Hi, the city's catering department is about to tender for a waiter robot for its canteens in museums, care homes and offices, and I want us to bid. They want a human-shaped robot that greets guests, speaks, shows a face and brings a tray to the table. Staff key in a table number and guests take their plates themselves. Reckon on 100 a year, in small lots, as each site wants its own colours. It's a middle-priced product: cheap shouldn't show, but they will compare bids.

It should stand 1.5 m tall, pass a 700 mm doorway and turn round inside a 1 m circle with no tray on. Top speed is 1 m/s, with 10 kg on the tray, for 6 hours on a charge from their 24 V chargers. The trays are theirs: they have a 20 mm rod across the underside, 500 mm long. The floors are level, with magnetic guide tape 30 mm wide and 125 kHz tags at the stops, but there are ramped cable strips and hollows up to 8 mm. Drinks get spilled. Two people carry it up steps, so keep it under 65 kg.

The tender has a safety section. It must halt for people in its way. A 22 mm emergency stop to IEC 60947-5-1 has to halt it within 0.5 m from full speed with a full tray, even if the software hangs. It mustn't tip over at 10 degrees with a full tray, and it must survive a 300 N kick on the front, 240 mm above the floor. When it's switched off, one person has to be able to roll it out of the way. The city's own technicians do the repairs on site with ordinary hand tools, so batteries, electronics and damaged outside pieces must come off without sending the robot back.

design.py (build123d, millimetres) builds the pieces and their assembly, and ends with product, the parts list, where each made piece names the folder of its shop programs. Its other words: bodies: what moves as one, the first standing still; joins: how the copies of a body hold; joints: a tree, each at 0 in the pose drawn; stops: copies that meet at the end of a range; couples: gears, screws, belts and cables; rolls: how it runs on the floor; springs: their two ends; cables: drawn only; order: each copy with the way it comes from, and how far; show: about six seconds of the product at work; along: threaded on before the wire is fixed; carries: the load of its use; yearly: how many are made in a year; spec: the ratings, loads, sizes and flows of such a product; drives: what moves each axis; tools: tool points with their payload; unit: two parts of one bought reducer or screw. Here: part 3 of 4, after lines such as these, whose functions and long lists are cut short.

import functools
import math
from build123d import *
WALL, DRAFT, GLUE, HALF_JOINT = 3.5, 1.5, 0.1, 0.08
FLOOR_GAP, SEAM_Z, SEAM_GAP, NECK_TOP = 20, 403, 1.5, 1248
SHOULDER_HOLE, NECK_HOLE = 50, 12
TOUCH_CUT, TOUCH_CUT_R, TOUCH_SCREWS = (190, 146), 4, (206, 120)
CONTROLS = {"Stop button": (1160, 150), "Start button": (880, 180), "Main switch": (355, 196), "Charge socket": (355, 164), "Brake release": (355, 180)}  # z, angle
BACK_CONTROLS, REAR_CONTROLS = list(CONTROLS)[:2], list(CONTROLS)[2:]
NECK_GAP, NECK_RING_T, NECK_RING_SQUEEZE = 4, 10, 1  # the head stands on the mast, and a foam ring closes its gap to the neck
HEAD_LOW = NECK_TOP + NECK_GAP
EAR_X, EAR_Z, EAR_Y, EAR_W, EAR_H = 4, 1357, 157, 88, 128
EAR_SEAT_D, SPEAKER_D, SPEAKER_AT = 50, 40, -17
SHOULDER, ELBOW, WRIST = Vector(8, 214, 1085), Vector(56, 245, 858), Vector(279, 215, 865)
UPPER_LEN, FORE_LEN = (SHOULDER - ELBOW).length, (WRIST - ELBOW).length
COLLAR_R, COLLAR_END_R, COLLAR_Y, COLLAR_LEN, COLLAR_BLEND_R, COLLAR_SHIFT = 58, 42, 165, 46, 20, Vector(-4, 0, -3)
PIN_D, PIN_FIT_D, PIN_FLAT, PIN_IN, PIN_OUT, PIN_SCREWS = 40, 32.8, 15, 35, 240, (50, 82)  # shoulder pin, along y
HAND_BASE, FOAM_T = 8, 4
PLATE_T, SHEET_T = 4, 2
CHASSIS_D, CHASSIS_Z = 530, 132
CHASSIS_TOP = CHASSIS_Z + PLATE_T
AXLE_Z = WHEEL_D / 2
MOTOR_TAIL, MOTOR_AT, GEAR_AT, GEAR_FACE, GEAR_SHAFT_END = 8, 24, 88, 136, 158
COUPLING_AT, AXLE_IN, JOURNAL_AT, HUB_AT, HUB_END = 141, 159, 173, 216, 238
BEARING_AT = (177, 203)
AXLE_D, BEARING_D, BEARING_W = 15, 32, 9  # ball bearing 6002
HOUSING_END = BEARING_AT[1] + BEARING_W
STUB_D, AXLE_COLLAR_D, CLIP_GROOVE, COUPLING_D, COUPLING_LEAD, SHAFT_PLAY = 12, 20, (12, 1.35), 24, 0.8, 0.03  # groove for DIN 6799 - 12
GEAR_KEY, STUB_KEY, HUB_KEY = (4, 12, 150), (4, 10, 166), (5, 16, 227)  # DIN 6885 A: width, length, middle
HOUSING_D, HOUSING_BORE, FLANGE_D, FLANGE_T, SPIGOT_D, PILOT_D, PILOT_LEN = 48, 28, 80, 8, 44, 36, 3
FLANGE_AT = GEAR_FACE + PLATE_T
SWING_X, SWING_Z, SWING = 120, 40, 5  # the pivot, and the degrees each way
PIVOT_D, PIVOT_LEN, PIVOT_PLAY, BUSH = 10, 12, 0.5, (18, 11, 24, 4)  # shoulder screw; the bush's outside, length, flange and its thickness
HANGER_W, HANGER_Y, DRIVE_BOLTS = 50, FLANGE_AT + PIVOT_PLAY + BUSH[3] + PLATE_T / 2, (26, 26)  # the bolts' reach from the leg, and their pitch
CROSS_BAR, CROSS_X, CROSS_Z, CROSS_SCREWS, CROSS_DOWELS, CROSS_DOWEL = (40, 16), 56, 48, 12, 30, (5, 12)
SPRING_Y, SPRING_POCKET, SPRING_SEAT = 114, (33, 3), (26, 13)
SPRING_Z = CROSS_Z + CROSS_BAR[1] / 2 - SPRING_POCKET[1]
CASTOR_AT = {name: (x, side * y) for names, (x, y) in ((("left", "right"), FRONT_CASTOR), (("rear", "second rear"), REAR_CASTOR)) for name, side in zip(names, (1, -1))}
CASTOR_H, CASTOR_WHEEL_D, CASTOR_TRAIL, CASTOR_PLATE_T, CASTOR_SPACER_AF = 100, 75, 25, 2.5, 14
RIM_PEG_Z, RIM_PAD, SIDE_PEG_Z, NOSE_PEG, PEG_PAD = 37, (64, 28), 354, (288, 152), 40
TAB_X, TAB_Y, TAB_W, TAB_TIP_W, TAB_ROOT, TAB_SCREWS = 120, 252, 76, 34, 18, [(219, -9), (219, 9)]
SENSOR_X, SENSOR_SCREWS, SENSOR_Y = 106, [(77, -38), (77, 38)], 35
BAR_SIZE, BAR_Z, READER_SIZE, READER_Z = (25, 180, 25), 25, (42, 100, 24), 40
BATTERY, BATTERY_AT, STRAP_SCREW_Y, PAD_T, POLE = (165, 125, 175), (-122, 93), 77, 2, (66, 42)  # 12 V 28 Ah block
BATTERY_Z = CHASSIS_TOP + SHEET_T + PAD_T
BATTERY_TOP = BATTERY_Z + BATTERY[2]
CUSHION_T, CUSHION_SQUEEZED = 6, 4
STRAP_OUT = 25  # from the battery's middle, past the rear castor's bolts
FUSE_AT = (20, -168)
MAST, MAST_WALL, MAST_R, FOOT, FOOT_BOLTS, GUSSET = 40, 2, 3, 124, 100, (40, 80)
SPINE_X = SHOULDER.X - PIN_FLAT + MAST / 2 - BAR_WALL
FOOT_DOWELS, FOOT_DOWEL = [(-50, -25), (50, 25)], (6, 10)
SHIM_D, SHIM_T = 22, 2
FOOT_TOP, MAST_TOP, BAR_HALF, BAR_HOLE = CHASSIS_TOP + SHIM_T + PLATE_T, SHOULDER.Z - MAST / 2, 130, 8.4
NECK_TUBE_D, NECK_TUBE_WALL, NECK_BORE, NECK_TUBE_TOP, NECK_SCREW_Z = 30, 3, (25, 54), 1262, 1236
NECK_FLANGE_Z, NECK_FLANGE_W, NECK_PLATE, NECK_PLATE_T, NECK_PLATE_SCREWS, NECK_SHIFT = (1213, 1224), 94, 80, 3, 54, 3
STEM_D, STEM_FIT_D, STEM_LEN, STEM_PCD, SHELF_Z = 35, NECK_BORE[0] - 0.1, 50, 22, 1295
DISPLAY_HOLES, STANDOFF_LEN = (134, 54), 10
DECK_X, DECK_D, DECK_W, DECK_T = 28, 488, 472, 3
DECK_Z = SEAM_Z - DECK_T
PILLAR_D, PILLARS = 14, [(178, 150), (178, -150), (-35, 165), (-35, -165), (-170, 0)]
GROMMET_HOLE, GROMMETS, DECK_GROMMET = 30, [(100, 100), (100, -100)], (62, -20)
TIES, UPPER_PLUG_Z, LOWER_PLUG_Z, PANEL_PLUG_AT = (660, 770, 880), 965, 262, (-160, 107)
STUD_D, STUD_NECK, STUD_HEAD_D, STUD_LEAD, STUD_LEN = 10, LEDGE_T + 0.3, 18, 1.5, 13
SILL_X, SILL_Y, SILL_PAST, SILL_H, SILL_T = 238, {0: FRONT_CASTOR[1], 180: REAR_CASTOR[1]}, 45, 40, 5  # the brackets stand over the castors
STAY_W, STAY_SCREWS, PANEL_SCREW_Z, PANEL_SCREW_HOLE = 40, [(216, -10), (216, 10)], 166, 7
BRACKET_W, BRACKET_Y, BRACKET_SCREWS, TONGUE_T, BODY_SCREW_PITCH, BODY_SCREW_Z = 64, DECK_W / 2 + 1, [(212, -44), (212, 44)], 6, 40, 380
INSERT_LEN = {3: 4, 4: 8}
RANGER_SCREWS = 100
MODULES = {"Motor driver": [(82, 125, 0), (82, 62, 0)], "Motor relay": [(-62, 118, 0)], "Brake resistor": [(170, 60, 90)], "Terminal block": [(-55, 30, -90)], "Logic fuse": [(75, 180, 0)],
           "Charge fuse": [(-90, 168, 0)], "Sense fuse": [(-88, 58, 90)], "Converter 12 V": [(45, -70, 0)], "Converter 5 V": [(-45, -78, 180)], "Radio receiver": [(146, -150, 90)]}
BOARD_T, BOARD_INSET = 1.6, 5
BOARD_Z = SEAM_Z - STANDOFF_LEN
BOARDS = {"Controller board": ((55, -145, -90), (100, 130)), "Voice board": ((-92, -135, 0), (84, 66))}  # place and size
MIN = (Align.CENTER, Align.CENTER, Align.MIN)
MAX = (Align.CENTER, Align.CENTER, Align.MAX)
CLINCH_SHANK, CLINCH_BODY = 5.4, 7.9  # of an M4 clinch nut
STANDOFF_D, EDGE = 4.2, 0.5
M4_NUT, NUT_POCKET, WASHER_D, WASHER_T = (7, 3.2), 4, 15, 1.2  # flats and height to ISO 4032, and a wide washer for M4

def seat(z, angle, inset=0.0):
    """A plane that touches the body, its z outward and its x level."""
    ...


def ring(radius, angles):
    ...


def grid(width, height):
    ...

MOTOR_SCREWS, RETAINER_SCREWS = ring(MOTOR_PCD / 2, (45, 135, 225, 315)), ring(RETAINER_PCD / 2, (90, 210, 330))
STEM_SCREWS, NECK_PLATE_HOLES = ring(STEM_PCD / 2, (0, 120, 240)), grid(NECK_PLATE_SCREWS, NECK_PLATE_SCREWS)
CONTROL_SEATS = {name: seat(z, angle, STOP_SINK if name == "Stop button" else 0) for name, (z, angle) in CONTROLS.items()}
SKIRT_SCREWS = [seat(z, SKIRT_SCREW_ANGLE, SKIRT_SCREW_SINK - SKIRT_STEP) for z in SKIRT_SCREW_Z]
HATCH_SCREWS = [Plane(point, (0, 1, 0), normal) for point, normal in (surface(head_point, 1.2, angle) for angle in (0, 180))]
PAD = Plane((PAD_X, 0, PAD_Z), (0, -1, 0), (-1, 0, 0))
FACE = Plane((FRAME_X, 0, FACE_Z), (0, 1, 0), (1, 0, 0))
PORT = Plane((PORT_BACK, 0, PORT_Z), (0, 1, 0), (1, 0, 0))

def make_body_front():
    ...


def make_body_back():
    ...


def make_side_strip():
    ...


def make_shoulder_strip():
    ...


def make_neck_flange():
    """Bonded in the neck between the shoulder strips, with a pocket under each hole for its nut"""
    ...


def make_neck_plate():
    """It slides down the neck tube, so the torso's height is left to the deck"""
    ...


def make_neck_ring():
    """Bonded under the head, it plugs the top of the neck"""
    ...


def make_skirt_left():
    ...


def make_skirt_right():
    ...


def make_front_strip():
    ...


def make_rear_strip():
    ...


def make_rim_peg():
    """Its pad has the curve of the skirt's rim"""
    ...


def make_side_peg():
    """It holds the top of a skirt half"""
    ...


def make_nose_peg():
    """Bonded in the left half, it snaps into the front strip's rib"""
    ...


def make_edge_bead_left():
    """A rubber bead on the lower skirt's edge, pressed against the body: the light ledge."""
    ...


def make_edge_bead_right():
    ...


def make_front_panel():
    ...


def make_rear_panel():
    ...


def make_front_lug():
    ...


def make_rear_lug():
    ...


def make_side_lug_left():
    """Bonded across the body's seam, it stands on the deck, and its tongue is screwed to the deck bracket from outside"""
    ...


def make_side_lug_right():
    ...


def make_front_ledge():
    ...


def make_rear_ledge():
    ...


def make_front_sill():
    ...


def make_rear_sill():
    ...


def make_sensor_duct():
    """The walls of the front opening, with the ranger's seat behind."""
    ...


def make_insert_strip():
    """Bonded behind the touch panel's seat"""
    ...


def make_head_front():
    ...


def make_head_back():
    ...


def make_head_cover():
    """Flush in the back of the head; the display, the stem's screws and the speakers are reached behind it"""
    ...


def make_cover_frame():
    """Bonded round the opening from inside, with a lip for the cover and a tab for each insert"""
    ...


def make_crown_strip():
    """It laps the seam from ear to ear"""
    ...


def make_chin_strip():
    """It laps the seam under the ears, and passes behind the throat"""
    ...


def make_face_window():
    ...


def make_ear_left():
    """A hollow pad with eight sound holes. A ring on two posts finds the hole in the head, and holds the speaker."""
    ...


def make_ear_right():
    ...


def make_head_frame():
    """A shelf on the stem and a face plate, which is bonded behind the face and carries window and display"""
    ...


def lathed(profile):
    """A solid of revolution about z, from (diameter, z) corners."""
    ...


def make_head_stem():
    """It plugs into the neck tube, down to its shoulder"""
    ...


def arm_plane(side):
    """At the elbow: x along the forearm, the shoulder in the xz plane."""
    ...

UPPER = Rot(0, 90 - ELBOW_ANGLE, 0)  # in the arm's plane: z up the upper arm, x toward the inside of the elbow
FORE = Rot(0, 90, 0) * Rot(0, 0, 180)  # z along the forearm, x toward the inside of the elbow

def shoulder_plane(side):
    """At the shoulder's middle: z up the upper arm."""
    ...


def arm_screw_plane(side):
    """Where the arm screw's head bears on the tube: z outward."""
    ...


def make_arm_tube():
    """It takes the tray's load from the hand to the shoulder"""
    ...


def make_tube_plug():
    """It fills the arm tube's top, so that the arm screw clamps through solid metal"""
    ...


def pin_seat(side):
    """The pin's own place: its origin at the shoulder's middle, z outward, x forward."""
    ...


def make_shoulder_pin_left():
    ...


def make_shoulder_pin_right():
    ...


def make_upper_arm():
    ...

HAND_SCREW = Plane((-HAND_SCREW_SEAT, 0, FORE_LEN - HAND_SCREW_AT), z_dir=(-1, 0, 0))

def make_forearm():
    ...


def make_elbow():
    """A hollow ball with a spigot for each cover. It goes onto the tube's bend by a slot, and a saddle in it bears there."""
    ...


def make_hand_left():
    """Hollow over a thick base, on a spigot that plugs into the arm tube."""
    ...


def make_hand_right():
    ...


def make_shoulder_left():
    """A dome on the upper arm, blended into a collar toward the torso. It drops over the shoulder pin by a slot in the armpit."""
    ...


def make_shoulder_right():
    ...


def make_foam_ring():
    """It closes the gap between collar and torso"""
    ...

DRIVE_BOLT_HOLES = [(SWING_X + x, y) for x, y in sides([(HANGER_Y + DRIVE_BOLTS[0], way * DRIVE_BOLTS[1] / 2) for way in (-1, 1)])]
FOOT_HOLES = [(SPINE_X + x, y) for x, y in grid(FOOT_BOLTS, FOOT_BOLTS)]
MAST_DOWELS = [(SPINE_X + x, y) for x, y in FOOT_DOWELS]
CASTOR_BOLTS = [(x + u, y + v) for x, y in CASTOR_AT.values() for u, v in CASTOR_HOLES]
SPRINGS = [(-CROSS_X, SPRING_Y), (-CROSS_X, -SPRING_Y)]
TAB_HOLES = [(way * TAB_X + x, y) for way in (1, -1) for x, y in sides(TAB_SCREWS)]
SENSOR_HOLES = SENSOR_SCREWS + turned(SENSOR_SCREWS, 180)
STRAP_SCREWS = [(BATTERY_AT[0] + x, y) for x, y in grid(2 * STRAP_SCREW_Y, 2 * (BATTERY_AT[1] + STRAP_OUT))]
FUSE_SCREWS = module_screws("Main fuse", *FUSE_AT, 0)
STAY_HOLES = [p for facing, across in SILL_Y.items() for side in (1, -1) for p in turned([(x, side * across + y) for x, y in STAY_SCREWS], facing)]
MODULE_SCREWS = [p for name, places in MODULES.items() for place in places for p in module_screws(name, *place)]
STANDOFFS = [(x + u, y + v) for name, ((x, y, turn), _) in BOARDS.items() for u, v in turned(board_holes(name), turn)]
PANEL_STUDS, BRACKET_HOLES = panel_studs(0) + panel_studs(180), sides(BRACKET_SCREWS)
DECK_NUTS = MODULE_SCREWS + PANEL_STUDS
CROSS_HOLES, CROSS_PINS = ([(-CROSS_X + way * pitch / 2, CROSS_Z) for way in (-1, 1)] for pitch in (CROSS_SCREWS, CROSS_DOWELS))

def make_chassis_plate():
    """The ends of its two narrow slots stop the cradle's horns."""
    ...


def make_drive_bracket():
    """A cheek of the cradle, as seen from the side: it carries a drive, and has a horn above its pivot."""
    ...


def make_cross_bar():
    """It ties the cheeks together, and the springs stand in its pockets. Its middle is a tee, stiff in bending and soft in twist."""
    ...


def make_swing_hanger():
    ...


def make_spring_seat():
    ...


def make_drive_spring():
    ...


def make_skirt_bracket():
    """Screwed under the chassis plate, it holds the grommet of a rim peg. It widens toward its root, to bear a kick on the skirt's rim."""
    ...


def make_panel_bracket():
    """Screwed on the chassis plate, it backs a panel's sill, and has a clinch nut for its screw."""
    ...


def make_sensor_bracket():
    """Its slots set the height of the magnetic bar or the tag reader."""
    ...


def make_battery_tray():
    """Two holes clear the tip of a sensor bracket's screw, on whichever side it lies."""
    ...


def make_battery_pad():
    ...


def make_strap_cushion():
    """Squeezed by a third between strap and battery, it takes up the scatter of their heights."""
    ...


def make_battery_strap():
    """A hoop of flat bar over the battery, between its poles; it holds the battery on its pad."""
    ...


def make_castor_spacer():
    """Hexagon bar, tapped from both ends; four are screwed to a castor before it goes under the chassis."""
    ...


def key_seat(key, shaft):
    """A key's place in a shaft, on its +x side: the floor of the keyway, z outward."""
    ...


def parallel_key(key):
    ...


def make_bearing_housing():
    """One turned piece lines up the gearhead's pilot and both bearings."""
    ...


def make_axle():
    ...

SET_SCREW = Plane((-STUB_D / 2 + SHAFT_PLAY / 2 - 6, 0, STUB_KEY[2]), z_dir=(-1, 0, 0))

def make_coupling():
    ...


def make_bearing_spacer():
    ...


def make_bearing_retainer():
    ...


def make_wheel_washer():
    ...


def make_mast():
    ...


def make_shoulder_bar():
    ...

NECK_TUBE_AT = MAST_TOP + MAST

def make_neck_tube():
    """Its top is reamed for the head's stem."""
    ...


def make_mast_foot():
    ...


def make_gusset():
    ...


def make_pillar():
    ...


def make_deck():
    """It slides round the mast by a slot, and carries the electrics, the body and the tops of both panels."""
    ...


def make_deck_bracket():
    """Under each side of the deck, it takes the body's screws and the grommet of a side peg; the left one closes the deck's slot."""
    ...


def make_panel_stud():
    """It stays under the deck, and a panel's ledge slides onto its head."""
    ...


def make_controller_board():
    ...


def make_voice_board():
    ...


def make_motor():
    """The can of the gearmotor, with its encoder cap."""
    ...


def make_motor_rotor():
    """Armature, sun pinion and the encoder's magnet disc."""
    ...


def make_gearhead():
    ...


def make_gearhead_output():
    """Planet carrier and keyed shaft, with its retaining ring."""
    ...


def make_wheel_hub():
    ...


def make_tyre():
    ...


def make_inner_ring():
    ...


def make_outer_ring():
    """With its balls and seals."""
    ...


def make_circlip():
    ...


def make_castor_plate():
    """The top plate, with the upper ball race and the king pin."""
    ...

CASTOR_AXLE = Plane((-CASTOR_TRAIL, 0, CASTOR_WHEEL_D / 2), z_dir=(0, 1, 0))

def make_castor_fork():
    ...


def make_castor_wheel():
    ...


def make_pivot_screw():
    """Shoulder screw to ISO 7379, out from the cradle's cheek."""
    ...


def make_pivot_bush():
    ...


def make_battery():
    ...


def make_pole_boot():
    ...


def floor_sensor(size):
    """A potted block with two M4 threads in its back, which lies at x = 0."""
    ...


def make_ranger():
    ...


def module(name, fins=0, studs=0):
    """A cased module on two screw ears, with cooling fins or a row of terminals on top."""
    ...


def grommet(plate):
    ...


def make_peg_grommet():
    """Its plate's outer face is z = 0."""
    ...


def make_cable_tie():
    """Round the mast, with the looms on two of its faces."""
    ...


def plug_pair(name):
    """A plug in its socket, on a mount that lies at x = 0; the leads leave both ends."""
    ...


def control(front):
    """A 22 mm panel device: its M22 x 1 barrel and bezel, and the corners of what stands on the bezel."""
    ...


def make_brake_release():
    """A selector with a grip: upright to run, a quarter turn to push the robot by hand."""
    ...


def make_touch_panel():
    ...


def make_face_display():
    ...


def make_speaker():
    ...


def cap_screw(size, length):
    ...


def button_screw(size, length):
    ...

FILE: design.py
def make_hand_screw():
    with BuildPart() as screw:
        add(lathed([(0, -25), (0.8, -25), (4.2, -21.6), (4.2, 0), (8, 0), (8, 2), (5.2, 3.5), (0, 3.5)]))
        with Locations((0, 0, 3.5)), PolarLocations(0, 2, angular_range=180):
            Box(4.4, 1, 2, align=MAX, mode=Mode.SUBTRACT)
    return screw.part


def make_set_screw():
    with BuildPart() as screw:
        add(lathed([(0, -6), (3, -6), (4, -5.5), (4, 0), (0, 0)]))
        with BuildSketch():
            RegularPolygon(1, 6, major_radius=False)
        extrude(amount=-2.5, mode=Mode.SUBTRACT)
    return screw.part


@functools.cache
def nut(size, flats, height, collar=0.0):
    """A hexagon nut; with collar, one with a nylon insert."""
    with BuildPart() as part:
        with BuildSketch():
            RegularPolygon(flats / 2, 6, major_radius=False)
        extrude(amount=height)
        if collar:
            Cone(0.49 * flats, 0.4 * flats, height + collar, align=MIN)
        Hole(size / 2)
    return part.part


@functools.cache
def clinch_nut():
    return lathed([(4, -0.9), (CLINCH_SHANK, -0.9), (CLINCH_SHANK, 0), (CLINCH_BODY, 0), (CLINCH_BODY, 2), (4, 2)])


@functools.cache
def bushing(bore, outside, low, high):
    return lathed([(bore, low), (outside, low), (outside, high), (bore, high)])


def wide_washer():
    return bushing(4.3, WASHER_D, 0, WASHER_T)


def dowel(d, length):
    """Parallel pin to ISO 2338."""
    return lathed([(0, 0), (0.8 * d, 0), (d, 0.1 * d), (d, length - 0.1 * d), (0.8 * d, length), (0, length)])


def make_hole_plug():
    return lathed([(0, 2), (NECK_HOLE, 1.8), (NECK_HOLE + 4, 0.8), (NECK_HOLE + 4, 0), (NECK_HOLE, 0), (NECK_HOLE, -WALL - 0.4), (NECK_HOLE + 1.2, -WALL - 0.6),
                   (NECK_HOLE - 1, -WALL - 3), (NECK_HOLE - 3, -WALL - 3), (NECK_HOLE - 3, 0), (0, 0)])


# ================================================================ places
def above(points, z):
    return [Pos(x, y, z) for x, y in points]


def below(points, z):
    return [Pos(x, y, z) * Rot(180, 0, 0) for x, y in points]


def hung(x, y, turn, z):
    return Pos(x, y, z) * Rot(0, 0, turn) * Rot(180, 0, 0)


def on(frames, places):
    return [frame * place for frame in frames for place in places]


def pointing(point, way):
    return Plane(point, z_dir=way).location


SIDES = (1, -1)
ENDS = [Rot(0, 0, 0), Rot(0, 0, 180)]
DRIVES = on(ENDS, [Pos(0, 0, AXLE_Z) * Rot(-90, 0, 0)])
CHEEKS = [Pos(0, y, 0) * Rot(90, 0, 0) for y in (FLANGE_AT, -GEAR_FACE)]
PIVOTS = [pointing((SWING_X, side * FLANGE_AT, SWING_Z), (0, side, 0)) for side in SIDES]
CASTORS = above(CASTOR_AT.values(), 0)
TABS = [Pos(way * TAB_X, 0, CHASSIS_Z) * Rot(0, 0, 90 * side) for side in SIDES for way in (1, -1)]
BRACKETS = [Pos(0, 0, DECK_Z) * Rot(0, 0, 90 * side) for side in SIDES]
STAYS = [Rot(0, 0, facing) * Pos(0, side * across, CHASSIS_TOP) for facing, across in SILL_Y.items() for side in SIDES]
PANEL_SCREWS = on(STAYS, [pointing((SILL_X, 0, PANEL_SCREW_Z - CHASSIS_TOP), (1, 0, 0))])
RIM_PEGS = on([Pos(0, 0, RIM_PEG_Z)], [Rot(0, 0, 0), Rot(0, 180, 0), Rot(180, 0, 0), Rot(0, 0, 180)])
PEG_GROMMETS = [*on(TABS, [pointing((TAB_Y, 0, RIM_PEG_Z - CHASSIS_Z), (1, 0, 0))]), *on(BRACKETS, [pointing((BRACKET_Y, 0, SIDE_PEG_Z - DECK_Z), (1, 0, 0))]),
                pointing((NOSE_PEG[0], PLATE_T / 2, NOSE_PEG[1]), (0, 1, 0))]
BATTERIES = [Pos(BATTERY_AT[0], side * BATTERY_AT[1], 0) * Rot(0, 0, -90) for side in SIDES]
TRAYS = [Pos(BATTERY_AT[0], side * BATTERY_AT[1], 0) * Rot(0, 0, 90 * side) for side in SIDES]
PLUG_PLACES = {name: [Pos(SPINE_X, 0, z) * Rot(0, 0, facing) * Pos(MAST / 2 + GLUE, y, 0) for y in across] for name, z, facing, across in (
    ("Head plug", UPPER_PLUG_Z, -90, [0]), ("Body plug", UPPER_PLUG_Z, 180, [0]), ("Touch plug", UPPER_PLUG_Z, 90, [0]),
    ("Battery plug", LOWER_PLUG_Z, -90, [0]), ("Motor plug", LOWER_PLUG_Z, 90, [9, -9]))}
PLUG_PLACES["Panel plug"] = [Plane((*PANEL_PLUG_AT, DECK_Z - GLUE), (0, 0, -1), (1, 0, 0)).location]
FLOOR_SENSORS = [end * Pos(SENSOR_X, 0, z + size[2] / 2) for end, z, size in zip(ENDS, (BAR_Z, READER_Z), (BAR_SIZE, READER_SIZE))]
MODULE_PLACES = {name: [hung(*place, DECK_Z) for place in places] for name, places in MODULES.items()}
BOARD_PLACES = {name: hung(*place, BOARD_Z) for name, (place, _) in BOARDS.items()}
ARMS = [arm_plane(side).location for side in SIDES]
WRISTS = on(ARMS, [FORE * Pos(0, 0, FORE_LEN)])
EARS = [pointing((EAR_X, side * (EAR_Y + SPEAKER_AT), EAR_Z), (0, side, 0)) for side in SIDES]
NUT_GAP = {"Stop button": 0, "Start button": 0.02, "Main switch": 0.3, "Charge socket": 0.3, "Brake release": 0.3}  # a flat nut on the hollow wall

if __name__ == "__main__":
    assembly = Compound(children=[
        Pos(0, 0, CHASSIS_Z) * make_chassis_plate(),  # Chassis plate-1
        *[Pos(SWING_X, side * HANGER_Y, CHASSIS_Z) * Rot(0, 0, -90 * side) * make_swing_hanger() for side in SIDES],  # Swing hanger
        *[p * cap_screw(8, 20) for p in above(DRIVE_BOLT_HOLES, CHASSIS_TOP)],  # Drive bolt
        *[p * nut(8, 13, 6.8, 2.4) for p in below(DRIVE_BOLT_HOLES, CHASSIS_Z - PLATE_T)],  # Drive nut
        *[p * Pos(0, 0, PIVOT_PLAY) * make_pivot_bush() for p in PIVOTS],  # Pivot bush
        *[p * make_pivot_screw() for p in PIVOTS],  # Pivot screw
        *[p * nut(8, 13, 6.8) for p in on(PIVOTS, below([(0, 0)], -PLATE_T))],  # Pivot nut
        *[p * make_drive_bracket() for p in CHEEKS],  # Drive bracket

        Pos(-CROSS_X, 0, CROSS_Z) * Rot(90, 0, 0) * make_cross_bar(),  # Cross bar-1
        *[pointing((x, side * FLANGE_AT, z), (0, -side, 0)) * dowel(*CROSS_DOWEL) for side in SIDES for x, z in CROSS_PINS],  # Cradle dowel
        *[pointing((x, side * FLANGE_AT, z), (0, side, 0)) * cap_screw(6, 20) for side in SIDES for x, z in CROSS_HOLES],  # Cradle screw
        *[p * make_drive_spring() for p in above(SPRINGS, SPRING_Z)],  # Drive spring
        *[p * make_spring_seat() for p in below(SPRINGS, CHASSIS_Z)],  # Spring seat
        *[p * cap_screw(4, 16) for p in below(SPRINGS, CHASSIS_Z - SPRING_SEAT[1])],  # Seat screw
        *[p * make_motor() for p in DRIVES],  # Motor
        *[p * make_motor_rotor() for p in DRIVES],  # Motor rotor
        *[p * make_gearhead() for p in DRIVES],  # Gearhead
        *[p * make_gearhead_output() for p in DRIVES],  # Gearhead output
        *[p * make_bearing_housing() for p in DRIVES],  # Bearing housing
        *[p * cap_screw(5, 20) for p in on(DRIVES, above(MOTOR_SCREWS, FLANGE_AT + FLANGE_T))],  # Motor screw
        *[p * make_axle() for p in DRIVES],  # Axle
        *[p * make_inner_ring() for p in on(DRIVES, [Pos(0, 0, z) for z in BEARING_AT])],  # Bearing inner ring
        *[p * make_outer_ring() for p in on(DRIVES, [Pos(0, 0, z) for z in BEARING_AT])],  # Bearing outer ring
        *[p * Pos(0, 0, BEARING_AT[0] + BEARING_W) * make_bearing_spacer() for p in DRIVES],  # Bearing spacer
        *[p * Pos(0, 0, BEARING_AT[0] - 1.3) * make_circlip() for p in DRIVES],  # Circlip
        *[p * key_seat(STUB_KEY, STUB_D).location * parallel_key(STUB_KEY) for p in DRIVES],  # Coupling key
        *[p * make_coupling() for p in DRIVES],  # Coupling
        *[p * SET_SCREW.location * make_set_screw() for p in DRIVES],  # Set screw
        *[p * Pos(0, 0, HOUSING_END) * make_bearing_retainer() for p in DRIVES],  # Bearing retainer
        *[p * button_screw(3, 8) for p in on(DRIVES, above(RETAINER_SCREWS, HOUSING_END + SHEET_T))],  # Retainer screw
        *[p * key_seat(HUB_KEY, AXLE_D).location * parallel_key(HUB_KEY) for p in DRIVES],  # Wheel key
        *[p * make_wheel_hub() for p in DRIVES],  # Wheel hub
        *[p * make_tyre() for p in DRIVES],  # Tyre
        *[p * Pos(0, 0, HUB_END) * make_wheel_washer() for p in DRIVES],  # Wheel washer
        *[p * Pos(0, 0, HUB_END + PLATE_T) * cap_screw(6, 16) for p in DRIVES],  # Wheel screw
        *[p * make_castor_plate() for p in CASTORS],  # Castor plate
        *[p * make_castor_fork() for p in CASTORS],  # Castor fork
        *[p * CASTOR_AXLE.location * make_castor_wheel() for p in CASTORS],  # Castor wheel
        *[p * make_castor_spacer() for p in above(CASTOR_BOLTS, CASTOR_H)],  # Castor spacer
        *[p * cap_screw(6, 16) for p in below(CASTOR_BOLTS, CASTOR_H - CASTOR_PLATE_T)],  # Castor screw
        *[p * cap_screw(6, 16) for p in above(CASTOR_BOLTS, CHASSIS_TOP)],  # Castor bolt
        *[p * Pos(0, 0, CHASSIS_Z) * make_sensor_bracket() for p in ENDS],  # Sensor bracket
        *[p * cap_screw(4, 6) for p in below(SENSOR_HOLES, CHASSIS_Z - SHEET_T)],  # Sensor bracket screw
        FLOOR_SENSORS[0] * floor_sensor(BAR_SIZE),  # Magnetic bar-1
        FLOOR_SENSORS[1] * floor_sensor(READER_SIZE),  # Tag reader-1
        *[p * cap_screw(4, 10) for p in on(FLOOR_SENSORS, [pointing((-SHEET_T, side * SENSOR_Y, 0), (-1, 0, 0)) for side in SIDES])],  # Sensor screw
        *[p * make_skirt_bracket() for p in TABS],  # Skirt bracket
        *[p * cap_screw(4, 8) for p in below(TAB_HOLES, CHASSIS_Z - PLATE_T)],  # Skirt bracket screw
        *[p * make_peg_grommet() for p in PEG_GROMMETS],  # Peg grommet
        *[p * grommet(PLATE_T) for p in above(GROMMETS, CHASSIS_Z)],  # Chassis grommet
        Pos(*FUSE_AT, CHASSIS_TOP) * module("Main fuse", studs=2),  # Main fuse-1
        *[p * cap_screw(4, 8) for p in above(FUSE_SCREWS, CHASSIS_TOP + 2)],  # Fuse screw
        *[p * dowel(*FOOT_DOWEL) for p in above(MAST_DOWELS, CHASSIS_Z)],  # Mast dowel
        *[p * bushing(8.4, SHIM_D, 0, SHIM_T) for p in above(FOOT_HOLES, CHASSIS_TOP)],  # Mast shim
        Pos(SPINE_X, 0, CHASSIS_TOP + SHIM_T) * make_mast_foot(),  # Mast foot-1
        Pos(SPINE_X, 0, FOOT_TOP) * make_mast(),  # Mast-1
        *[Pos(SPINE_X, 0, FOOT_TOP) * Rot(0, 0, a) * Pos(MAST / 2, PLATE_T / 2, 0) * Rot(90, 0, 0) * make_gusset() for a in range(0, 360, 90)],  # Gusset
        Pos(SPINE_X, 0, SHOULDER.Z) * Rot(-90, 0, 0) * make_shoulder_bar(),  # Shoulder bar-1
        Pos(SPINE_X, 0, NECK_TUBE_AT) * make_neck_tube(),  # Neck tube-1
        *[p * cap_screw(8, 25) for p in above(FOOT_HOLES, FOOT_TOP)],  # Mast bolt
        *[p * nut(8, 13, 6.8, 2.4) for p in below(FOOT_HOLES, CHASSIS_Z)],  # Mast nut
        *[Pos(SPINE_X, 0, z) * Rot(0, 0, -90) * make_cable_tie() for z in TIES],  # Cable tie
        PLUG_PLACES["Head plug"][0] * plug_pair("Head plug"),  # Head plug-1
        PLUG_PLACES["Body plug"][0] * plug_pair("Body plug"),  # Body plug-1
        PLUG_PLACES["Touch plug"][0] * plug_pair("Touch plug"),  # Touch plug-1
        PLUG_PLACES["Battery plug"][0] * plug_pair("Battery plug"),  # Battery plug-1
        PLUG_PLACES["Panel plug"][0] * plug_pair("Panel plug"),  # Panel plug-1
        *[p * plug_pair("Motor plug") for p in PLUG_PLACES["Motor plug"]],  # Motor plug
        *[p * Pos(0, 0, CHASSIS_TOP) * make_battery_tray() for p in TRAYS],  # Battery tray
        *[p * Pos(0, 0, BATTERY_Z - PAD_T) * make_battery_pad() for p in BATTERIES],  # Battery pad
        *[p * Pos(0, 0, BATTERY_Z) * make_battery() for p in BATTERIES],  # Battery
        *[p * make_pole_boot() for p in on(BATTERIES, above([(side * POLE[0], POLE[1]) for side in SIDES], BATTERY_TOP))],  # Pole boot
        *[p * Pos(STRAP_OUT, 0, BATTERY_TOP + CUSHION_SQUEEZED - CUSHION_T) * make_strap_cushion() for p in TRAYS],  # Strap cushion
        *[p * Pos(STRAP_OUT, 0, BATTERY_Z - PAD_T) * Rot(0, 0, 90) * make_battery_strap() for p in TRAYS],  # Battery strap
        *[p * cap_screw(4, 8) for p in above(STRAP_SCREWS, CHASSIS_TOP + 2 * SHEET_T)],  # Strap screw
        *[p * make_pillar() for p in above(PILLARS, CHASSIS_TOP)],  # Pillar
        *[p * cap_screw(6, 16) for p in below(PILLARS, CHASSIS_Z)],  # Pillar screw
        Pos(0, 0, DECK_Z) * make_deck(),  # Deck-1
        *[p * cap_screw(6, 16) for p in above(PILLARS, SEAM_Z)],  # Deck screw
        *[p * make_deck_bracket() for p in BRACKETS],  # Deck bracket
        *[p * cap_screw(4, 8) for p in above(BRACKET_HOLES, SEAM_Z)],  # Deck bracket screw
        Pos(*DECK_GROMMET, DECK_Z) * grommet(DECK_T),  # Deck grommet-1
        *[p * clinch_nut() for p in above(DECK_NUTS, SEAM_Z)],  # Deck nut
        *[p * module("Motor driver", fins=6) for p in MODULE_PLACES["Motor driver"]],  # Motor driver
        MODULE_PLACES["Converter 12 V"][0] * module("Converter 12 V", fins=4),  # Converter 12 V-1
        MODULE_PLACES["Converter 5 V"][0] * module("Converter 5 V", fins=4),  # Converter 5 V-1
        MODULE_PLACES["Motor relay"][0] * module("Motor relay", studs=4),  # Motor relay-1
        MODULE_PLACES["Brake resistor"][0] * module("Brake resistor"),  # Brake resistor-1
        MODULE_PLACES["Logic fuse"][0] * module("Logic fuse", studs=2),  # Logic fuse-1
        MODULE_PLACES["Charge fuse"][0] * module("Charge fuse", studs=2),  # Charge fuse-1
        MODULE_PLACES["Sense fuse"][0] * module("Sense fuse", studs=2),  # Sense fuse-1
        MODULE_PLACES["Terminal block"][0] * module("Terminal block", studs=12),  # Terminal block-1
        MODULE_PLACES["Radio receiver"][0] * module("Radio receiver"),  # Radio receiver-1
        *[p * cap_screw(4, 8) for p in below(MODULE_SCREWS, DECK_Z - 2)],  # Module screw
        *[p * bushing(3, STANDOFF_D, 0, STANDOFF_LEN) for p in below(STANDOFFS, SEAM_Z)],  # Board standoff
        BOARD_PLACES["Controller board"] * make_controller_board(),  # Controller board-1
        BOARD_PLACES["Voice board"] * make_voice_board(),  # Voice board-1
        *[p * cap_screw(3, 6) for p in below(STANDOFFS, BOARD_Z - BOARD_T)],  # Board screw
        Pos() * make_body_front(),  # Body front-1
        Pos() * make_body_back(),  # Body back-1
        Pos() * make_front_lug(),  # Front lug-1
        Pos() * make_rear_lug(),  # Rear lug-1
        Pos() * make_side_lug_left(),  # Side lug left-1
        Pos() * make_side_lug_right(),  # Side lug right-1
        *[p * make_side_strip() for p in ENDS],  # Side strip
        *[p * make_shoulder_strip() for p in ENDS],  # Shoulder strip
        Pos() * make_neck_flange(),  # Neck flange-1
        *[p * nut(4, *M4_NUT) for p in below(NECK_PLATE_HOLES, NECK_FLANGE_Z[0] + NUT_POCKET)],  # Neck flange nut
        Pos(0, 0, NECK_FLANGE_Z[1]) * make_neck_plate(),  # Neck plate-1
        *[p * wide_washer() for p in above(NECK_PLATE_HOLES, NECK_FLANGE_Z[1] + NECK_PLATE_T)],  # Neck plate washer
        *[p * cap_screw(4, 16) for p in above(NECK_PLATE_HOLES, NECK_FLANGE_Z[1] + NECK_PLATE_T + WASHER_T)],  # Neck plate screw
        Pos(0, 0, HEAD_LOW + NECK_RING_SQUEEZE - NECK_RING_T) * make_neck_ring(),  # Neck ring-1
        *[p * cap_screw(4, 10) for p in on(BRACKETS, [pointing((BRACKET_Y + TONGUE_T, way * BODY_SCREW_PITCH / 2, BODY_SCREW_Z - DECK_Z), (1, 0, 0)) for way in (1, -1)])],  # Body screw
        Pos() * make_front_panel(),  # Front panel-1
        Pos() * make_front_ledge(),  # Front ledge-1
        Pos() * make_front_sill(),  # Front sill-1
        Pos() * make_sensor_duct(),  # Sensor duct-1
        *[p * bushing(3, 4, -INSERT_LEN[3], 0) for p in on([PORT.location], below(ring(RANGER_SCREWS / 2, (0, 180)), 0))],  # Duct insert
        PORT.location * make_ranger(),  # Ranger-1
        *[p * cap_screw(3, 6) for p in on([PORT.location], below(ring(RANGER_SCREWS / 2, (0, 180)), -2))],  # Ranger screw
        Pos() * make_rear_panel(),  # Rear panel-1
        Pos() * make_rear_ledge(),  # Rear ledge-1
        Pos() * make_rear_sill(),  # Rear sill-1
        *[p * make_panel_stud() for p in below(PANEL_STUDS, DECK_Z)],  # Panel stud
        *[p * cap_screw(4, 20) for p in below(PANEL_STUDS, DECK_Z - STUD_LEN)],  # Stud screw
        *[p * make_panel_bracket() for p in STAYS],  # Panel bracket
        *[p * clinch_nut() for p in on(PANEL_SCREWS, below([(0, 0)], -PLATE_T))],  # Panel bracket nut
        *[p * cap_screw(4, 8) for p in above(STAY_HOLES, CHASSIS_TOP + PLATE_T)],  # Panel bracket screw
        *[p * Pos(0, 0, TONGUE_T) * wide_washer() for p in PANEL_SCREWS],  # Panel washer
        *[p * Pos(0, 0, TONGUE_T + WASHER_T) * cap_screw(4, 16) for p in PANEL_SCREWS],  # Panel screw
        CONTROL_SEATS["Stop button"].location * control([(16, 3), (16, 12), (38, 12), (38, 18), (26, 23), (0, 24)]),  # Stop button-1
        CONTROL_SEATS["Main switch"].location * control([(20, 3), (18, 12), (0, 12)]),  # Main switch-1
        CONTROL_SEATS["Charge socket"].location * control([(22, 3), (22, 7), (20, 8), (0, 8)]),  # Charge socket-1
        CONTROL_SEATS["Brake release"].location * make_brake_release(),  # Brake release-1
        CONTROL_SEATS["Start button"].location * control([(19, 3), (18, 4), (0, 4.5)]),  # Start button-1
        *[CONTROL_SEATS[name].offset(-WALL - gap).location * bushing(22, 28, -5, 0) for name, gap in NUT_GAP.items()],  # Panel nut
        *[p * make_insert_strip() for p in on([PAD.location], above(ring(TOUCH_SCREWS[0] / 2, (0, 180)), -WALL - GLUE))],  # Insert strip
        *[p * bushing(4, 5, -INSERT_LEN[4], 0) for p in on([PAD.location], above(grid(*TOUCH_SCREWS), -WALL - GLUE))],  # Strip insert
        PAD.location * make_touch_panel(),  # Touch panel-1
        *[p * button_screw(4, 16) for p in on([PAD.location], above(grid(*TOUCH_SCREWS), 4))],  # Touch panel screw
        Pos() * make_skirt_left(),  # Skirt left-1
        Pos() * make_skirt_right(),  # Skirt right-1
        Pos() * make_front_strip(),  # Front strip-1
        Pos() * make_rear_strip(),  # Rear strip-1
        *[p * make_rim_peg() for p in RIM_PEGS],  # Rim peg
        *[p * make_side_peg() for p in ENDS],  # Side peg
        Pos() * make_nose_peg(),  # Nose peg-1
        *[p.offset(-WALL - 2 * GLUE).location * bushing(4, 5, -INSERT_LEN[4], 0) for p in SKIRT_SCREWS],  # Skirt insert
        *[p.location * button_screw(4, 12) for p in SKIRT_SCREWS],  # Skirt screw
        Pos() * make_edge_bead_left(),  # Edge bead left-1
        Pos() * make_edge_bead_right(),  # Edge bead right-1
        *[p * make_arm_tube() for p in ARMS],  # Arm tube
        *[shoulder_plane(side).location * make_tube_plug() for side in SIDES],  # Tube plug
        *[p * make_elbow() for p in ARMS],  # Elbow
        *[p * UPPER * make_upper_arm() for p in ARMS],  # Upper arm
        *[p * FORE * make_forearm() for p in ARMS],  # Forearm
        WRISTS[0] * make_hand_left(),  # Hand left-1
        WRISTS[1] * make_hand_right(),  # Hand right-1
        *[p * FORE * HAND_SCREW.location * make_hand_screw() for p in ARMS],  # Hand screw
        pin_seat(1).location * make_shoulder_pin_left(),  # Shoulder pin left-1
        pin_seat(-1).location * make_shoulder_pin_right(),  # Shoulder pin right-1
        *[arm_screw_plane(side).location * cap_screw(6, 40) for side in SIDES],  # Arm screw
        shoulder_plane(1).location * make_shoulder_left(),  # Shoulder left-1
        shoulder_plane(-1).location * make_shoulder_right(),  # Shoulder right-1
        *[pin_seat(side).offset(COLLAR_Y - FOAM_T - SHOULDER.Y).location * make_foam_ring() for side in SIDES],  # Foam ring
        *[pointing((SPINE_X - MAST / 2, side * y, SHOULDER.Z), (-1, 0, 0)) * cap_screw(8, 20) for side in SIDES for y in PIN_SCREWS],  # Shoulder screw
        Pos(SPINE_X, 0, NECK_TUBE_TOP) * make_head_stem(),  # Head stem-1
        Pos() * make_head_frame(),  # Head frame-1
        *[Pos(SPINE_X, 0, 0) * p * cap_screw(4, 12) for p in above(STEM_SCREWS, SHELF_Z + PLATE_T)],  # Stem screw
        *[p * bushing(3, STANDOFF_D, 0, STANDOFF_LEN) for p in on([FACE.location], below(grid(*DISPLAY_HOLES), 0))],  # Display standoff
        FACE.offset(-STANDOFF_LEN).location * make_face_display(),  # Face display-1
        *[p * cap_screw(3, 6) for p in on([FACE.location], below(grid(*DISPLAY_HOLES), -STANDOFF_LEN - BOARD_T))],  # Display screw
        FACE.offset(GLUE).location * make_face_window(),  # Face window-1
        Pos() * make_head_front(),  # Head front-1
        Pos() * make_head_back(),  # Head back-1
        Pos() * make_crown_strip(),  # Crown strip-1
        Pos() * make_chin_strip(),  # Chin strip-1
        Pos() * make_cover_frame(),  # Cover frame-1
        *[p.offset(-WALL - 2 * GLUE).location * bushing(3, 4, -INSERT_LEN[3], 0) for p in HATCH_SCREWS],  # Cover insert
        Pos() * make_head_cover(),  # Head cover-1
        *[p.location * button_screw(3, 8) for p in HATCH_SCREWS],  # Cover screw
        Pos() * make_ear_left(),  # Ear left-1
        Pos() * make_ear_right(),  # Ear right-1
        *[p * make_speaker() for p in EARS],  # Speaker
        pointing((SPINE_X - NECK_TUBE_D / 2, 0, NECK_SCREW_Z), (-1, 0, 0)) * cap_screw(5, 16),  # Neck screw-1
        seat(NECK_SCREW_Z, 180).location * make_hole_plug(),  # Hole plug-1
    ])


# ================================================================ product
WHITE, GREEN, BLACK, ZINC = "#f1efe9 paint", "#0a4a32 paint", "black paint", "zinc steel"
STEEL, SHEET_ALU, BAR_ALU = "mild steel S235", "aluminium 5052-H32", "aluminium 6061-T6"
GEARMOTOR = "DC motor 24 V 60 W 3000 rpm with 25:1 planetary gearbox and Hall encoder"
WHEEL, CASTOR = "drive wheel 160 x 40, polyurethane on aluminium, bore 15 with keyway", "swivel plate castor 75, polyurethane, 60 kg"


def made(material, finish, *names):
    return {name: {"folder": name.lower().replace(" ", "_"), "material": material, "finish": finish} for name in names}


def unit(name, grams, finish="black plastic", material="ABS", **more):
    return {"bought": name, "grams": grams, "finish": finish, "material": material, **more}


def thread(d, pitch, start, end, male=False):
    return {"male": male, "d": d, "pitch": pitch, "from": list(start), "to": list(end)}


def copies(name, *numbers):
    """Copies by their numbers; one number alone counts from the first."""
    return [f"{name}-{k}" for k in (range(1, numbers[0] + 1) if len(numbers) == 1 else range(numbers[0], numbers[1] + 1))]


def share(name, count, k):
    """The copies of the kth of several like units, each of which has count."""
    return copies(name, (k - 1) * count + 1, k * count)


def put(names, way=None, travel=40):
    names = [names] if isinstance(names, str) else names
    return {"put": names} if way is None else {"put": names, "from": [round(v, 5) for v in way], "travel": travel}


STANDARD = {
    "ISO4762 M3x6": ["Board screw", "Ranger screw", "Display screw"], "ISO4762 M4x6": ["Sensor bracket screw"],
    "ISO4762 M4x8": ["Module screw", "Fuse screw", "Skirt bracket screw", "Deck bracket screw", "Panel bracket screw", "Strap screw"],
    "ISO4762 M4x10": ["Sensor screw", "Body screw"], "ISO4762 M4x12": ["Stem screw"], "ISO4762 M4x16": ["Seat screw", "Panel screw", "Neck plate screw"], "ISO4762 M4x20": ["Stud screw"],
    "ISO4762 M5x16": ["Neck screw"], "ISO4762 M5x20": ["Motor screw"],
    "ISO4762 M6x16": ["Wheel screw", "Pillar screw", "Deck screw", "Castor bolt", "Castor screw"], "ISO4762 M6x20": ["Cradle screw"], "ISO4762 M6x40": ["Arm screw"],
    "ISO4762 M8x20": ["Drive bolt", "Shoulder screw"], "ISO4762 M8x25": ["Mast bolt"],
    "ISO7380 M3x8": ["Retainer screw", "Cover screw"], "ISO7380 M4x12": ["Skirt screw"], "ISO7380 M4x16": ["Touch panel screw"],
    "ISO4026 M4x6": ["Set screw"], "TAPPING 4.2x25": ["Hand screw"], "ISO2338 5x12": ["Cradle dowel"], "ISO2338 6x10": ["Mast dowel"],
    "ISO4032 M4": ["Neck flange nut"], "ISO4032 M8": ["Pivot nut"], "ISO7040 M8": ["Drive nut", "Mast nut"], "CLINCH M4": ["Deck nut", "Panel bracket nut"],
    "STANDOFF M3x10": ["Board standoff", "Display standoff"], "INSERT M3x4": ["Duct insert", "Cover insert"], "INSERT M4x8": ["Strip insert", "Skirt insert"],
    "BEARING 6002": ["Bearing inner ring", "Bearing outer ring"], "DIN6799 12": ["Circlip"],
}
BARREL = [thread(22, 1, (0, 0, 0), (0, 0, -20), male=True)]
SENSOR_THREADS = [thread(4, 0.7, (0, side * SENSOR_Y, 0), (10, side * SENSOR_Y, 0)) for side in SIDES]
PIECES = {
    **made("ABS", WHITE, "Body front", "Body back", "Front panel", "Rear panel", "Head front", "Head back", "Upper arm"),
    **made("ABS", GREEN, "Skirt left", "Skirt right", "Forearm"),
    **made("PA12", WHITE, "Ear left", "Ear right", "Elbow", "Hand left", "Hand right", "Sensor duct", "Head cover"),
    **made("PA12", GREEN, "Shoulder left", "Shoulder right"),
    **made("PA12", "white plastic", "Front lug", "Rear lug", "Side lug left", "Side lug right", "Front ledge", "Rear ledge", "Insert strip", "Shoulder strip", "Crown strip", "Chin strip", "Cover frame",
           "Front strip", "Rear strip", "Rim peg", "Side peg", "Nose peg", "Front sill", "Rear sill", "Neck flange"),
    **made("ABS", "white plastic", "Side strip"),
    **made("acrylic", "#17130f plastic", "Face window"),
    **made("foam", "dark grey foam", "Foam ring", "Strap cushion"),
    **made("foam", "white foam", "Neck ring"),
    **made("rubber", "black rubber", "Battery pad"),
    **made(STEEL, BLACK, "Chassis plate", "Mast foot", "Mast", "Gusset", "Shoulder bar", "Neck tube"),
    **made(STEEL, ZINC, "Drive bracket", "Swing hanger", "Deck bracket", "Battery strap", "Bearing retainer", "Wheel washer", "Head frame", "Arm tube"),
    **made("steel C45", "blackened steel", "Axle", "Coupling"),
    **made(SHEET_ALU, "aluminium", "Sensor bracket", "Skirt bracket", "Panel bracket", "Deck", "Battery tray", "Neck plate"),
    **made(BAR_ALU, "aluminium", "Bearing housing", "Bearing spacer", "Cross bar", "Castor spacer", "Pillar", "Panel stud", "Shoulder pin left", "Shoulder pin right", "Tube plug", "Head stem"),
    **made("acetal (POM)", "white plastic", "Spring seat"),
    **made("spring steel", "steel", "Drive spring"),
    **made("FR4", "green plastic", "Controller board", "Voice board"),
    **{name: {"bought": size} for size, names in STANDARD.items() for name in names},
    "Motor": unit(GEARMOTOR, 700, BLACK, "steel"),
    "Motor rotor": unit(GEARMOTOR, 250, "copper", "steel"),
    "Gearhead": unit(GEARMOTOR, 550, "steel", "steel", threads=[thread(5, 0.8, (x, y, GEAR_FACE), (x, y, GEAR_FACE - 10)) for x, y in MOTOR_SCREWS]),
    "Gearhead output": unit(GEARMOTOR, 200, "steel", "steel"),
    "Coupling key": unit("parallel key DIN 6885 A 4 x 4 x 10", 1.2, "steel", "steel"),
    "Wheel key": unit("parallel key DIN 6885 A 5 x 5 x 16", 3, "steel", "steel"),
    "Wheel hub": unit(WHEEL, 600, "aluminium", "aluminium"),
    "Tyre": unit(WHEEL, 330, "dark grey rubber", "polyurethane"),
    "Castor plate": unit(CASTOR, 170, ZINC, "steel"),
    "Castor fork": unit(CASTOR, 150, ZINC, "steel"),
    "Castor wheel": unit(CASTOR, 120, "dark grey rubber", "polyurethane"),
    "Pivot screw": unit("shoulder screw ISO 7379 10 x 12, M8", 22, "blackened steel", "steel", threads=[thread(8, 1.25, (0, 0, 0), (0, 0, -13), male=True)]),
    "Pivot bush": unit("flanged suspension bush 10 x 18 x 11, polyurethane rubber 90 Shore A", 3.3, "black rubber", "rubber PU"),
    "Mast shim": unit("laminated shim 8.4 x 22 x 2, peels in layers of 0.05", 5, "steel", "stainless steel"),
    **{name: unit("wide washer 4.3 x 15 x 1.2", 1.5, ZINC, "steel") for name in ("Panel washer", "Neck plate washer")},
    "Battery": unit("sealed lead battery 12 V 28 Ah", 8600),
    "Pole boot": unit("rubber boot for a battery terminal", 2, "black rubber", "rubber"),
    "Main fuse": unit("fuse holder with 20 A blade fuse", 25),
    "Logic fuse": unit("fuse holder with 5 A blade fuse", 25),
    "Charge fuse": unit("fuse holder with 5 A blade fuse", 25),
    "Sense fuse": unit("fuse holder with 0.5 A ceramic fuse 5 x 20", 25),
    "Magnetic bar": unit("magnetic guide sensor, 16 points, 12 V 0.5 W", 220, threads=SENSOR_THREADS),
    "Tag reader": unit("RFID floor tag reader 125 kHz, 12 V 1 W", 150, threads=SENSOR_THREADS),
    "Ranger": unit("ultrasonic range sensor 0.03 to 4.5 m, 60 degree beam, 5 V 0.1 W", 55),
    "Motor driver": unit("H-bridge motor driver 24 V 10 A with current limit, current output and enable input", 95, "aluminium", "aluminium"),
    "Converter 12 V": unit("DC converter 24 V to 12 V 3 A", 60, "aluminium", "aluminium"),
    "Converter 5 V": unit("DC converter 24 V to 5 V 3 A", 60, "aluminium", "aluminium"),
    "Motor relay": unit("changeover relay 30 A at 28 V, coil 12 V 1.6 W", 40),
    "Brake resistor": unit("braking resistor 0.47 ohm in an aluminium case, for 150 W in pulses", 130, "aluminium", "aluminium"),
    "Terminal block": unit("terminal block 25 A, 12 ways, bridged in three groups", 70),
    "Radio receiver": unit("radio receiver 433 MHz, 5 V 0.05 W", 20),
    "Stop button": unit("emergency stop switch 22 mm, latching, two normally closed contacts, 3 A", 50, "red plastic", threads=BARREL),
    "Main switch": unit("main switch 22 mm, 24 V 20 A", 45, threads=BARREL),
    "Charge socket": unit("charge socket 22 mm with sprung cap, 2 shrouded poles and a pilot contact, 29 V 5 A", 35, "chrome", "zinc", threads=BARREL),
    "Brake release": unit("selector switch 22 mm, two positions, one changeover contact, 24 V 20 A", 45, threads=BARREL),
    "Start button": unit("push switch 22 mm with lit ring, 12 V 0.2 W", 30, "chrome", "stainless steel", threads=BARREL),
    "Panel nut": unit("panel nut M22 x 1", 3, threads=[thread(22, 1, (0, 0, 0), (0, 0, -5))]),
    "Touch panel": unit("touch panel 8 inch with serial link, 12 V 6 W", 650),
    "Face display": unit("LED matrix display, 12 V 3 W", 90),
    "Speaker": unit("loudspeaker 40 mm, 8 ohm 2 W", 35, material="steel"),
    "Chassis grommet": unit("rubber grommet for a 30 mm hole in 4 mm plate", 3, "black rubber", "rubber"),
    "Deck grommet": unit("rubber grommet for a 30 mm hole in 3 mm plate", 3, "black rubber", "rubber"),

    "Peg grommet": unit("rubber grommet, bore 8, for a 14 mm hole in 4 mm plate", 1.4, "black rubber", "rubber"),
    "Cable tie": unit("cable tie 4.8 x 200", 1, material="PA6", flexible=True),
    **{name: unit(f"latching plug and socket, {rating}, on an adhesive mount", grams, "white plastic", "PA6") for name, rating, grams in (
        ("Head plug", "10 poles, 3 A", 8), ("Body plug", "8 poles, 3 A", 7), ("Touch plug", "4 poles, 3 A", 5),
        ("Battery plug", "2 poles, 30 A", 30), ("Motor plug", "2 poles, 15 A", 10), ("Panel plug", "6 poles, 25 A", 30))},
    "Edge bead left": unit("EPDM edge bead 7 mm, cut to length", 45, "#f1efe9 rubber", "rubber EPDM"),
    "Edge bead right": unit("EPDM edge bead 7 mm, cut to length", 45, "#f1efe9 rubber", "rubber EPDM"),
    "Hole plug": unit("rubber blanking plug for a 12 mm hole", 1, "white rubber", "rubber"),
}

UP, DOWN, AHEAD, BEHIND = Vector(0, 0, 1), Vector(0, 0, -1), Vector(1, 0, 0), Vector(-1, 0, 0)
LIMBS = list(zip((1, 2), SIDES, ("left", "right")))


def wheel_body(k):
    return [f"{name}-{k}" for name in ("Axle", "Bearing spacer", "Circlip", "Coupling key", "Coupling", "Set screw", "Wheel key", "Wheel hub", "Tyre", "Wheel washer", "Wheel screw", "Gearhead output")] + share("Bearing inner ring", 2, k)


def castor(k):
    return [f"Castor {part}-{k}" for part in ("plate", "fork", "wheel")]


CRADLE = [copy for name, count in (("Drive bracket", 2), ("Cross bar", 1), ("Cradle dowel", 4), ("Cradle screw", 4), ("Pivot screw", 2), ("Pivot nut", 2), ("Motor", 2), ("Gearhead", 2), ("Motor screw", 8),
                                   ("Bearing housing", 2), ("Bearing outer ring", 4), ("Bearing retainer", 2), ("Retainer screw", 6)) for copy in copies(name, count)]


def drive_steps(k, side, name):
    """The gearhead's shaft is offered to the coupling last, at the open mouth of the housing."""
    out, key = Vector(0, side, 0), Vector(side, 0, 0)
    inner, outer = ([f"Bearing {part} ring-{n}" for part in ("inner", "outer")] for n in (2 * k - 1, 2 * k))
    return [
        {"group": f"{name} axle", "steps": [put(f"Axle-{k}"), put(outer, -out, 60), put(f"Bearing spacer-{k}", -out, 50), put(inner, -out, 30), put(f"Circlip-{k}", -key, 25),
                                            put(f"Coupling key-{k}", key, 10), put(f"Coupling-{k}", -out, 20), put(f"Set screw-{k}", -key, 10), put(f"Wheel key-{k}", key, 10)]},
        {"group": f"{name} drive", "steps": [put(f"Drive bracket-{k}"), put(f"Bearing housing-{k}", out, 10), put(f"@{name} axle", out, 80), put(f"Bearing retainer-{k}", out, 30), put(share("Retainer screw", 3, k), out, 10),
                                             put([f"{part}-{k}" for part in ("Motor", "Motor rotor", "Gearhead", "Gearhead output")], -out, 80), put(share("Motor screw", 4, k), out, 25)]},
        {"group": f"{name} hanger", "steps": [put(f"Swing hanger-{k}"), put(f"Pivot bush-{k}", -out, 10)]},
        put(f"@{name} hanger", DOWN, 20), put(share("Drive bolt", 2, k), UP, 25), put(share("Drive nut", 2, k), DOWN, 15),
    ]


def cradle_steps():
    bar = {"group": "bar", "steps": [put("Cross bar-1"), *(put(share("Cradle dowel", 2, k), (0, side, 0), 10) for k, side, name in LIMBS)]}
    frame = [put("@left drive"), put("@bar", (0, -1, 0), 10), put("@right drive", (0, -1, 0), 150)]
    wheels = [step for k, side, name in LIMBS for step in (put(share("Cradle screw", 2, k), (0, side, 0), 25), put([f"Wheel hub-{k}", f"Tyre-{k}"], (0, side, 0), 55),
                                                           put(f"Wheel washer-{k}", (0, side, 0), 10), put(f"Wheel screw-{k}", (0, side, 0), 20))]
    pivots = [step for k, side, name in LIMBS for step in (put(f"Pivot screw-{k}", (0, side, 0), 25), put(f"Pivot nut-{k}", (0, -side, 0), 12))]
    return [bar, {"group": "cradle", "steps": frame + wheels}, put(copies("Spring seat", 2), DOWN, 10), put(copies("Seat screw", 2), DOWN, 20), put(copies("Drive spring", 2), DOWN, 20),
            put("@cradle", DOWN, 130), *pivots]


def castor_steps(k, name):
    return [{"group": f"{name} castor", "steps": [put(castor(k)), put(share("Castor spacer", 4, k), UP, 10), put(share("Castor screw", 4, k), DOWN, 20)]},
            put(f"@{name} castor", DOWN, 30), put(share("Castor bolt", 4, k), UP, 20)]


def grommet_steps(piece, k, number, side):
    return [{"group": f"{piece.lower()} {k}", "steps": [put(f"{piece}-{k}"), put(f"Peg grommet-{number}", (0, side, 0), 10)]}, put(f"@{piece.lower()} {k}", DOWN, 20)]


def sensor_steps(k, name, way):
    return [{"group": name, "steps": [put(f"Sensor bracket-{k}"), put(f"{name}-1", way, 10), put(share("Sensor screw", 2, k), -way, 15)]}, put(f"@{name}", DOWN, 120), put(share("Sensor bracket screw", 2, k), DOWN, 10)]


def control_steps(*names):
    steps = []
    for name in names:
        out = CONTROL_SEATS[name].z_dir
        steps += [put(f"{name}-1", out, 45), put(f"Panel nut-{list(CONTROLS).index(name) + 1}", -out, 40)]
    return steps


def arm_steps(k, side, name):
    arm, top, out = arm_plane(side), shoulder_plane(side).z_dir, Vector(0, side, 0)
    return [
        {"group": f"{name} arm", "steps": [put(f"Arm tube-{k}"), put(f"Tube plug-{k}", top, 25), put(f"Elbow-{k}", -(arm.x_dir + top).normalized(), 70), put(f"Upper arm-{k}", top, 260), put(f"Forearm-{k}", arm.x_dir, 230),
                                           put(f"Hand {name}-1", arm.x_dir, 35), put(f"Hand screw-{k}", -arm.z_dir, 40), put(f"Shoulder pin {name}-1", top, 45), put(f"Arm screw-{k}", arm_screw_plane(side).z_dir, 60),
                                           put(f"Shoulder {name}-1", top, 100), put(f"Foam ring-{k}", -out, 135)]},
        put(f"@{name} arm", out, 140), put(share("Shoulder screw", 2, k), BEHIND, 25),
    ]


def skirt_steps(k, side, name, *more):
    inward = (0, -side, 0)
    return [{"group": f"{name} skirt", "steps": [put(f"Skirt {name}-1"), put(f"Edge bead {name}-1", UP, 15), put([*share("Rim peg", 2, k), f"Side peg-{k}"], inward, 20), *more]},
            put(f"@{name} skirt", (0, side, 0), 320)]


MODULE_COPIES = [copy for name, places in MODULES.items() for copy in copies(name, len(places))]
PLUG_COPIES = {copy: place for name, places in PLUG_PLACES.items() for copy, place in zip(copies(name, len(places)), places)}
MAST_PLUGS = [copy for copy in PLUG_COPIES if copy != "Panel plug-1"]
SEAM_STRIPS = [*copies("Side strip", 2), *copies("Shoulder strip", 2), "Side lug left-1", "Side lug right-1"]
ORDER = [
    put("Chassis plate-1"), put(copies("Mast dowel", 2), UP, 10), put(copies("Mast shim", 4), UP, 10), put(copies("Chassis grommet", len(GROMMETS)), UP, 10),
    {"group": "mast", "steps": [put("Mast foot-1"), put("Mast-1", UP, 10), put(copies("Gusset", 4), UP, 10), put("Shoulder bar-1", UP, 10), put("Neck tube-1", UP, 10)]},
    put("@mast", UP, 20), put(copies("Mast bolt", 4), UP, 25), put(copies("Mast nut", 4), DOWN, 15),
    *(put(copy, Plane(PLUG_COPIES[copy]).x_dir, 10) for copy in MAST_PLUGS),
    put(copies("Pillar", len(PILLARS)), UP, 10), put(copies("Pillar screw", len(PILLARS)), DOWN, 20),
    *sensor_steps(1, "Magnetic bar", AHEAD), *sensor_steps(2, "Tag reader", BEHIND),
    *(step for limb in LIMBS for step in drive_steps(*limb)), *cradle_steps(),
    *(step for k, name in enumerate(CASTOR_AT, 1) for step in castor_steps(k, name)),
    *(step for k, side, name in LIMBS for n in (2 * k - 1, 2 * k) for step in grommet_steps("Skirt bracket", n, n, side)), put(copies("Skirt bracket screw", len(TAB_HOLES)), DOWN, 10),
    *({"group": f"panel bracket {k}", "steps": [put(f"Panel bracket-{k}"), put(f"Panel bracket nut-{k}", -Plane(screw).z_dir, 5)]} for k, screw in enumerate(PANEL_SCREWS, 1)),
    *(put(f"@panel bracket {k}", UP, 20) for k in range(1, len(STAYS) + 1)), put(copies("Panel bracket screw", len(STAY_HOLES)), UP, 10),
    put("Main fuse-1", UP, 10), put(copies("Fuse screw", 2), UP, 10),
    put(copies("Battery tray", 2), UP, 30), put(copies("Battery pad", 2), UP, 30),
    *({"group": f"strap {k}", "steps": [put(f"Battery strap-{k}"), put(f"Strap cushion-{k}", DOWN, 190)]} for k in (1, 2)),
    put(copies("Battery", 2), UP, 270), put(copies("Pole boot", 4), UP, 15), put("@strap 1", UP, 190), put("@strap 2", UP, 190), put(copies("Strap screw", 4), UP, 15),
    {"group": "deck", "steps": [put("Deck-1"), put(copies("Deck nut", len(DECK_NUTS)), UP, 5), put(copies("Board standoff", len(STANDOFFS)), UP, 15), put("Deck grommet-1", UP, 10),
                                put([*MODULE_COPIES, "Panel plug-1"], DOWN, 10), put(copies("Module screw", len(MODULE_SCREWS)), DOWN, 10), put([f"{name}-1" for name in BOARDS], DOWN, 10),
                                put(copies("Board screw", len(STANDOFFS)), DOWN, 10), put(copies("Panel stud", 4), DOWN, 10), put(copies("Stud screw", 4), DOWN, 25)]},
    {"put": ["@deck"], "path": [[0, 0, 45], [0, -480, 0]]}, put(copies("Deck screw", len(PILLARS)), UP, 20),
    *(step for k, side, name in LIMBS for step in grommet_steps("Deck bracket", k, len(TABS) + k, side)), put(copies("Deck bracket screw", 4), UP, 10),
    {"put": copies("Cable tie", len(TIES)), "in_place": "tied"},
    {"group": "duct", "steps": [put("Sensor duct-1"), put(copies("Duct insert", 2), BEHIND, 6), put("Ranger-1", BEHIND, 10), put(copies("Ranger screw", 2), BEHIND, 10)]},
    {"group": "front panel", "steps": [put("Front panel-1"), put(["Front ledge-1", "Front sill-1"], BEHIND, 20), put("@duct", BEHIND, 20)]},
    {"group": "rear panel", "steps": [put("Rear panel-1"), put(["Rear ledge-1", "Rear sill-1"], AHEAD, 20), *control_steps(*REAR_CONTROLS)]},
    *(step for k, end, way in ((1, "front", AHEAD), (2, "rear", BEHIND)) for step in (put(f"@{end} panel", way, 180), put(share("Panel washer", 2, k), way, 10), put(share("Panel screw", 2, k), way, 20))),
    *({"group": f"strip {k}", "steps": [put(f"Insert strip-{3 - k}"), put(share("Strip insert", 2, k), BEHIND, 10)]} for k in (1, 2)),
    {"group": "neck flange", "steps": [put("Neck flange-1"), put(copies("Neck flange nut", 4), DOWN, 10)]},
    {"group": "back", "steps": [put("Body back-1"), put("Rear lug-1", DOWN, 20), put(["@strip 1"], AHEAD, 20), put(["@strip 2"], AHEAD, 20), *control_steps(*BACK_CONTROLS), put(SEAM_STRIPS, AHEAD, 60),
                                put("@neck flange", AHEAD, 80)]},
    {"group": "body", "steps": [put("Body front-1"), put("Front lug-1", DOWN, 20), put("@back", BEHIND, 60)]},
    put("@body", UP, 900), *(put(share("Body screw", 2, k), (0, side, 0), 15) for k, side, name in LIMBS),
    put("Neck plate-1", UP, 50), put(copies("Neck plate washer", 4), UP, 30), put(copies("Neck plate screw", 4), UP, 40),
    {"group": "front strip", "steps": [put("Front strip-1"), put(f"Peg grommet-{len(PEG_GROMMETS)}", (0, 1, 0), 10)]},
    {"group": "rear strip", "steps": [put("Rear strip-1"), *(put(f"Skirt insert-{k}", screw.z_dir, 10) for k, screw in enumerate(SKIRT_SCREWS, 1))]},
    *skirt_steps(*LIMBS[1], put("@front strip", BEHIND, 20), put("@rear strip", AHEAD, 20)), *skirt_steps(*LIMBS[0], put("Nose peg-1", BEHIND, 20)),
    *(put(f"Skirt screw-{k}", screw.z_dir, 15) for k, screw in enumerate(SKIRT_SCREWS, 1)),
    *(step for limb in LIMBS for step in arm_steps(*limb)),
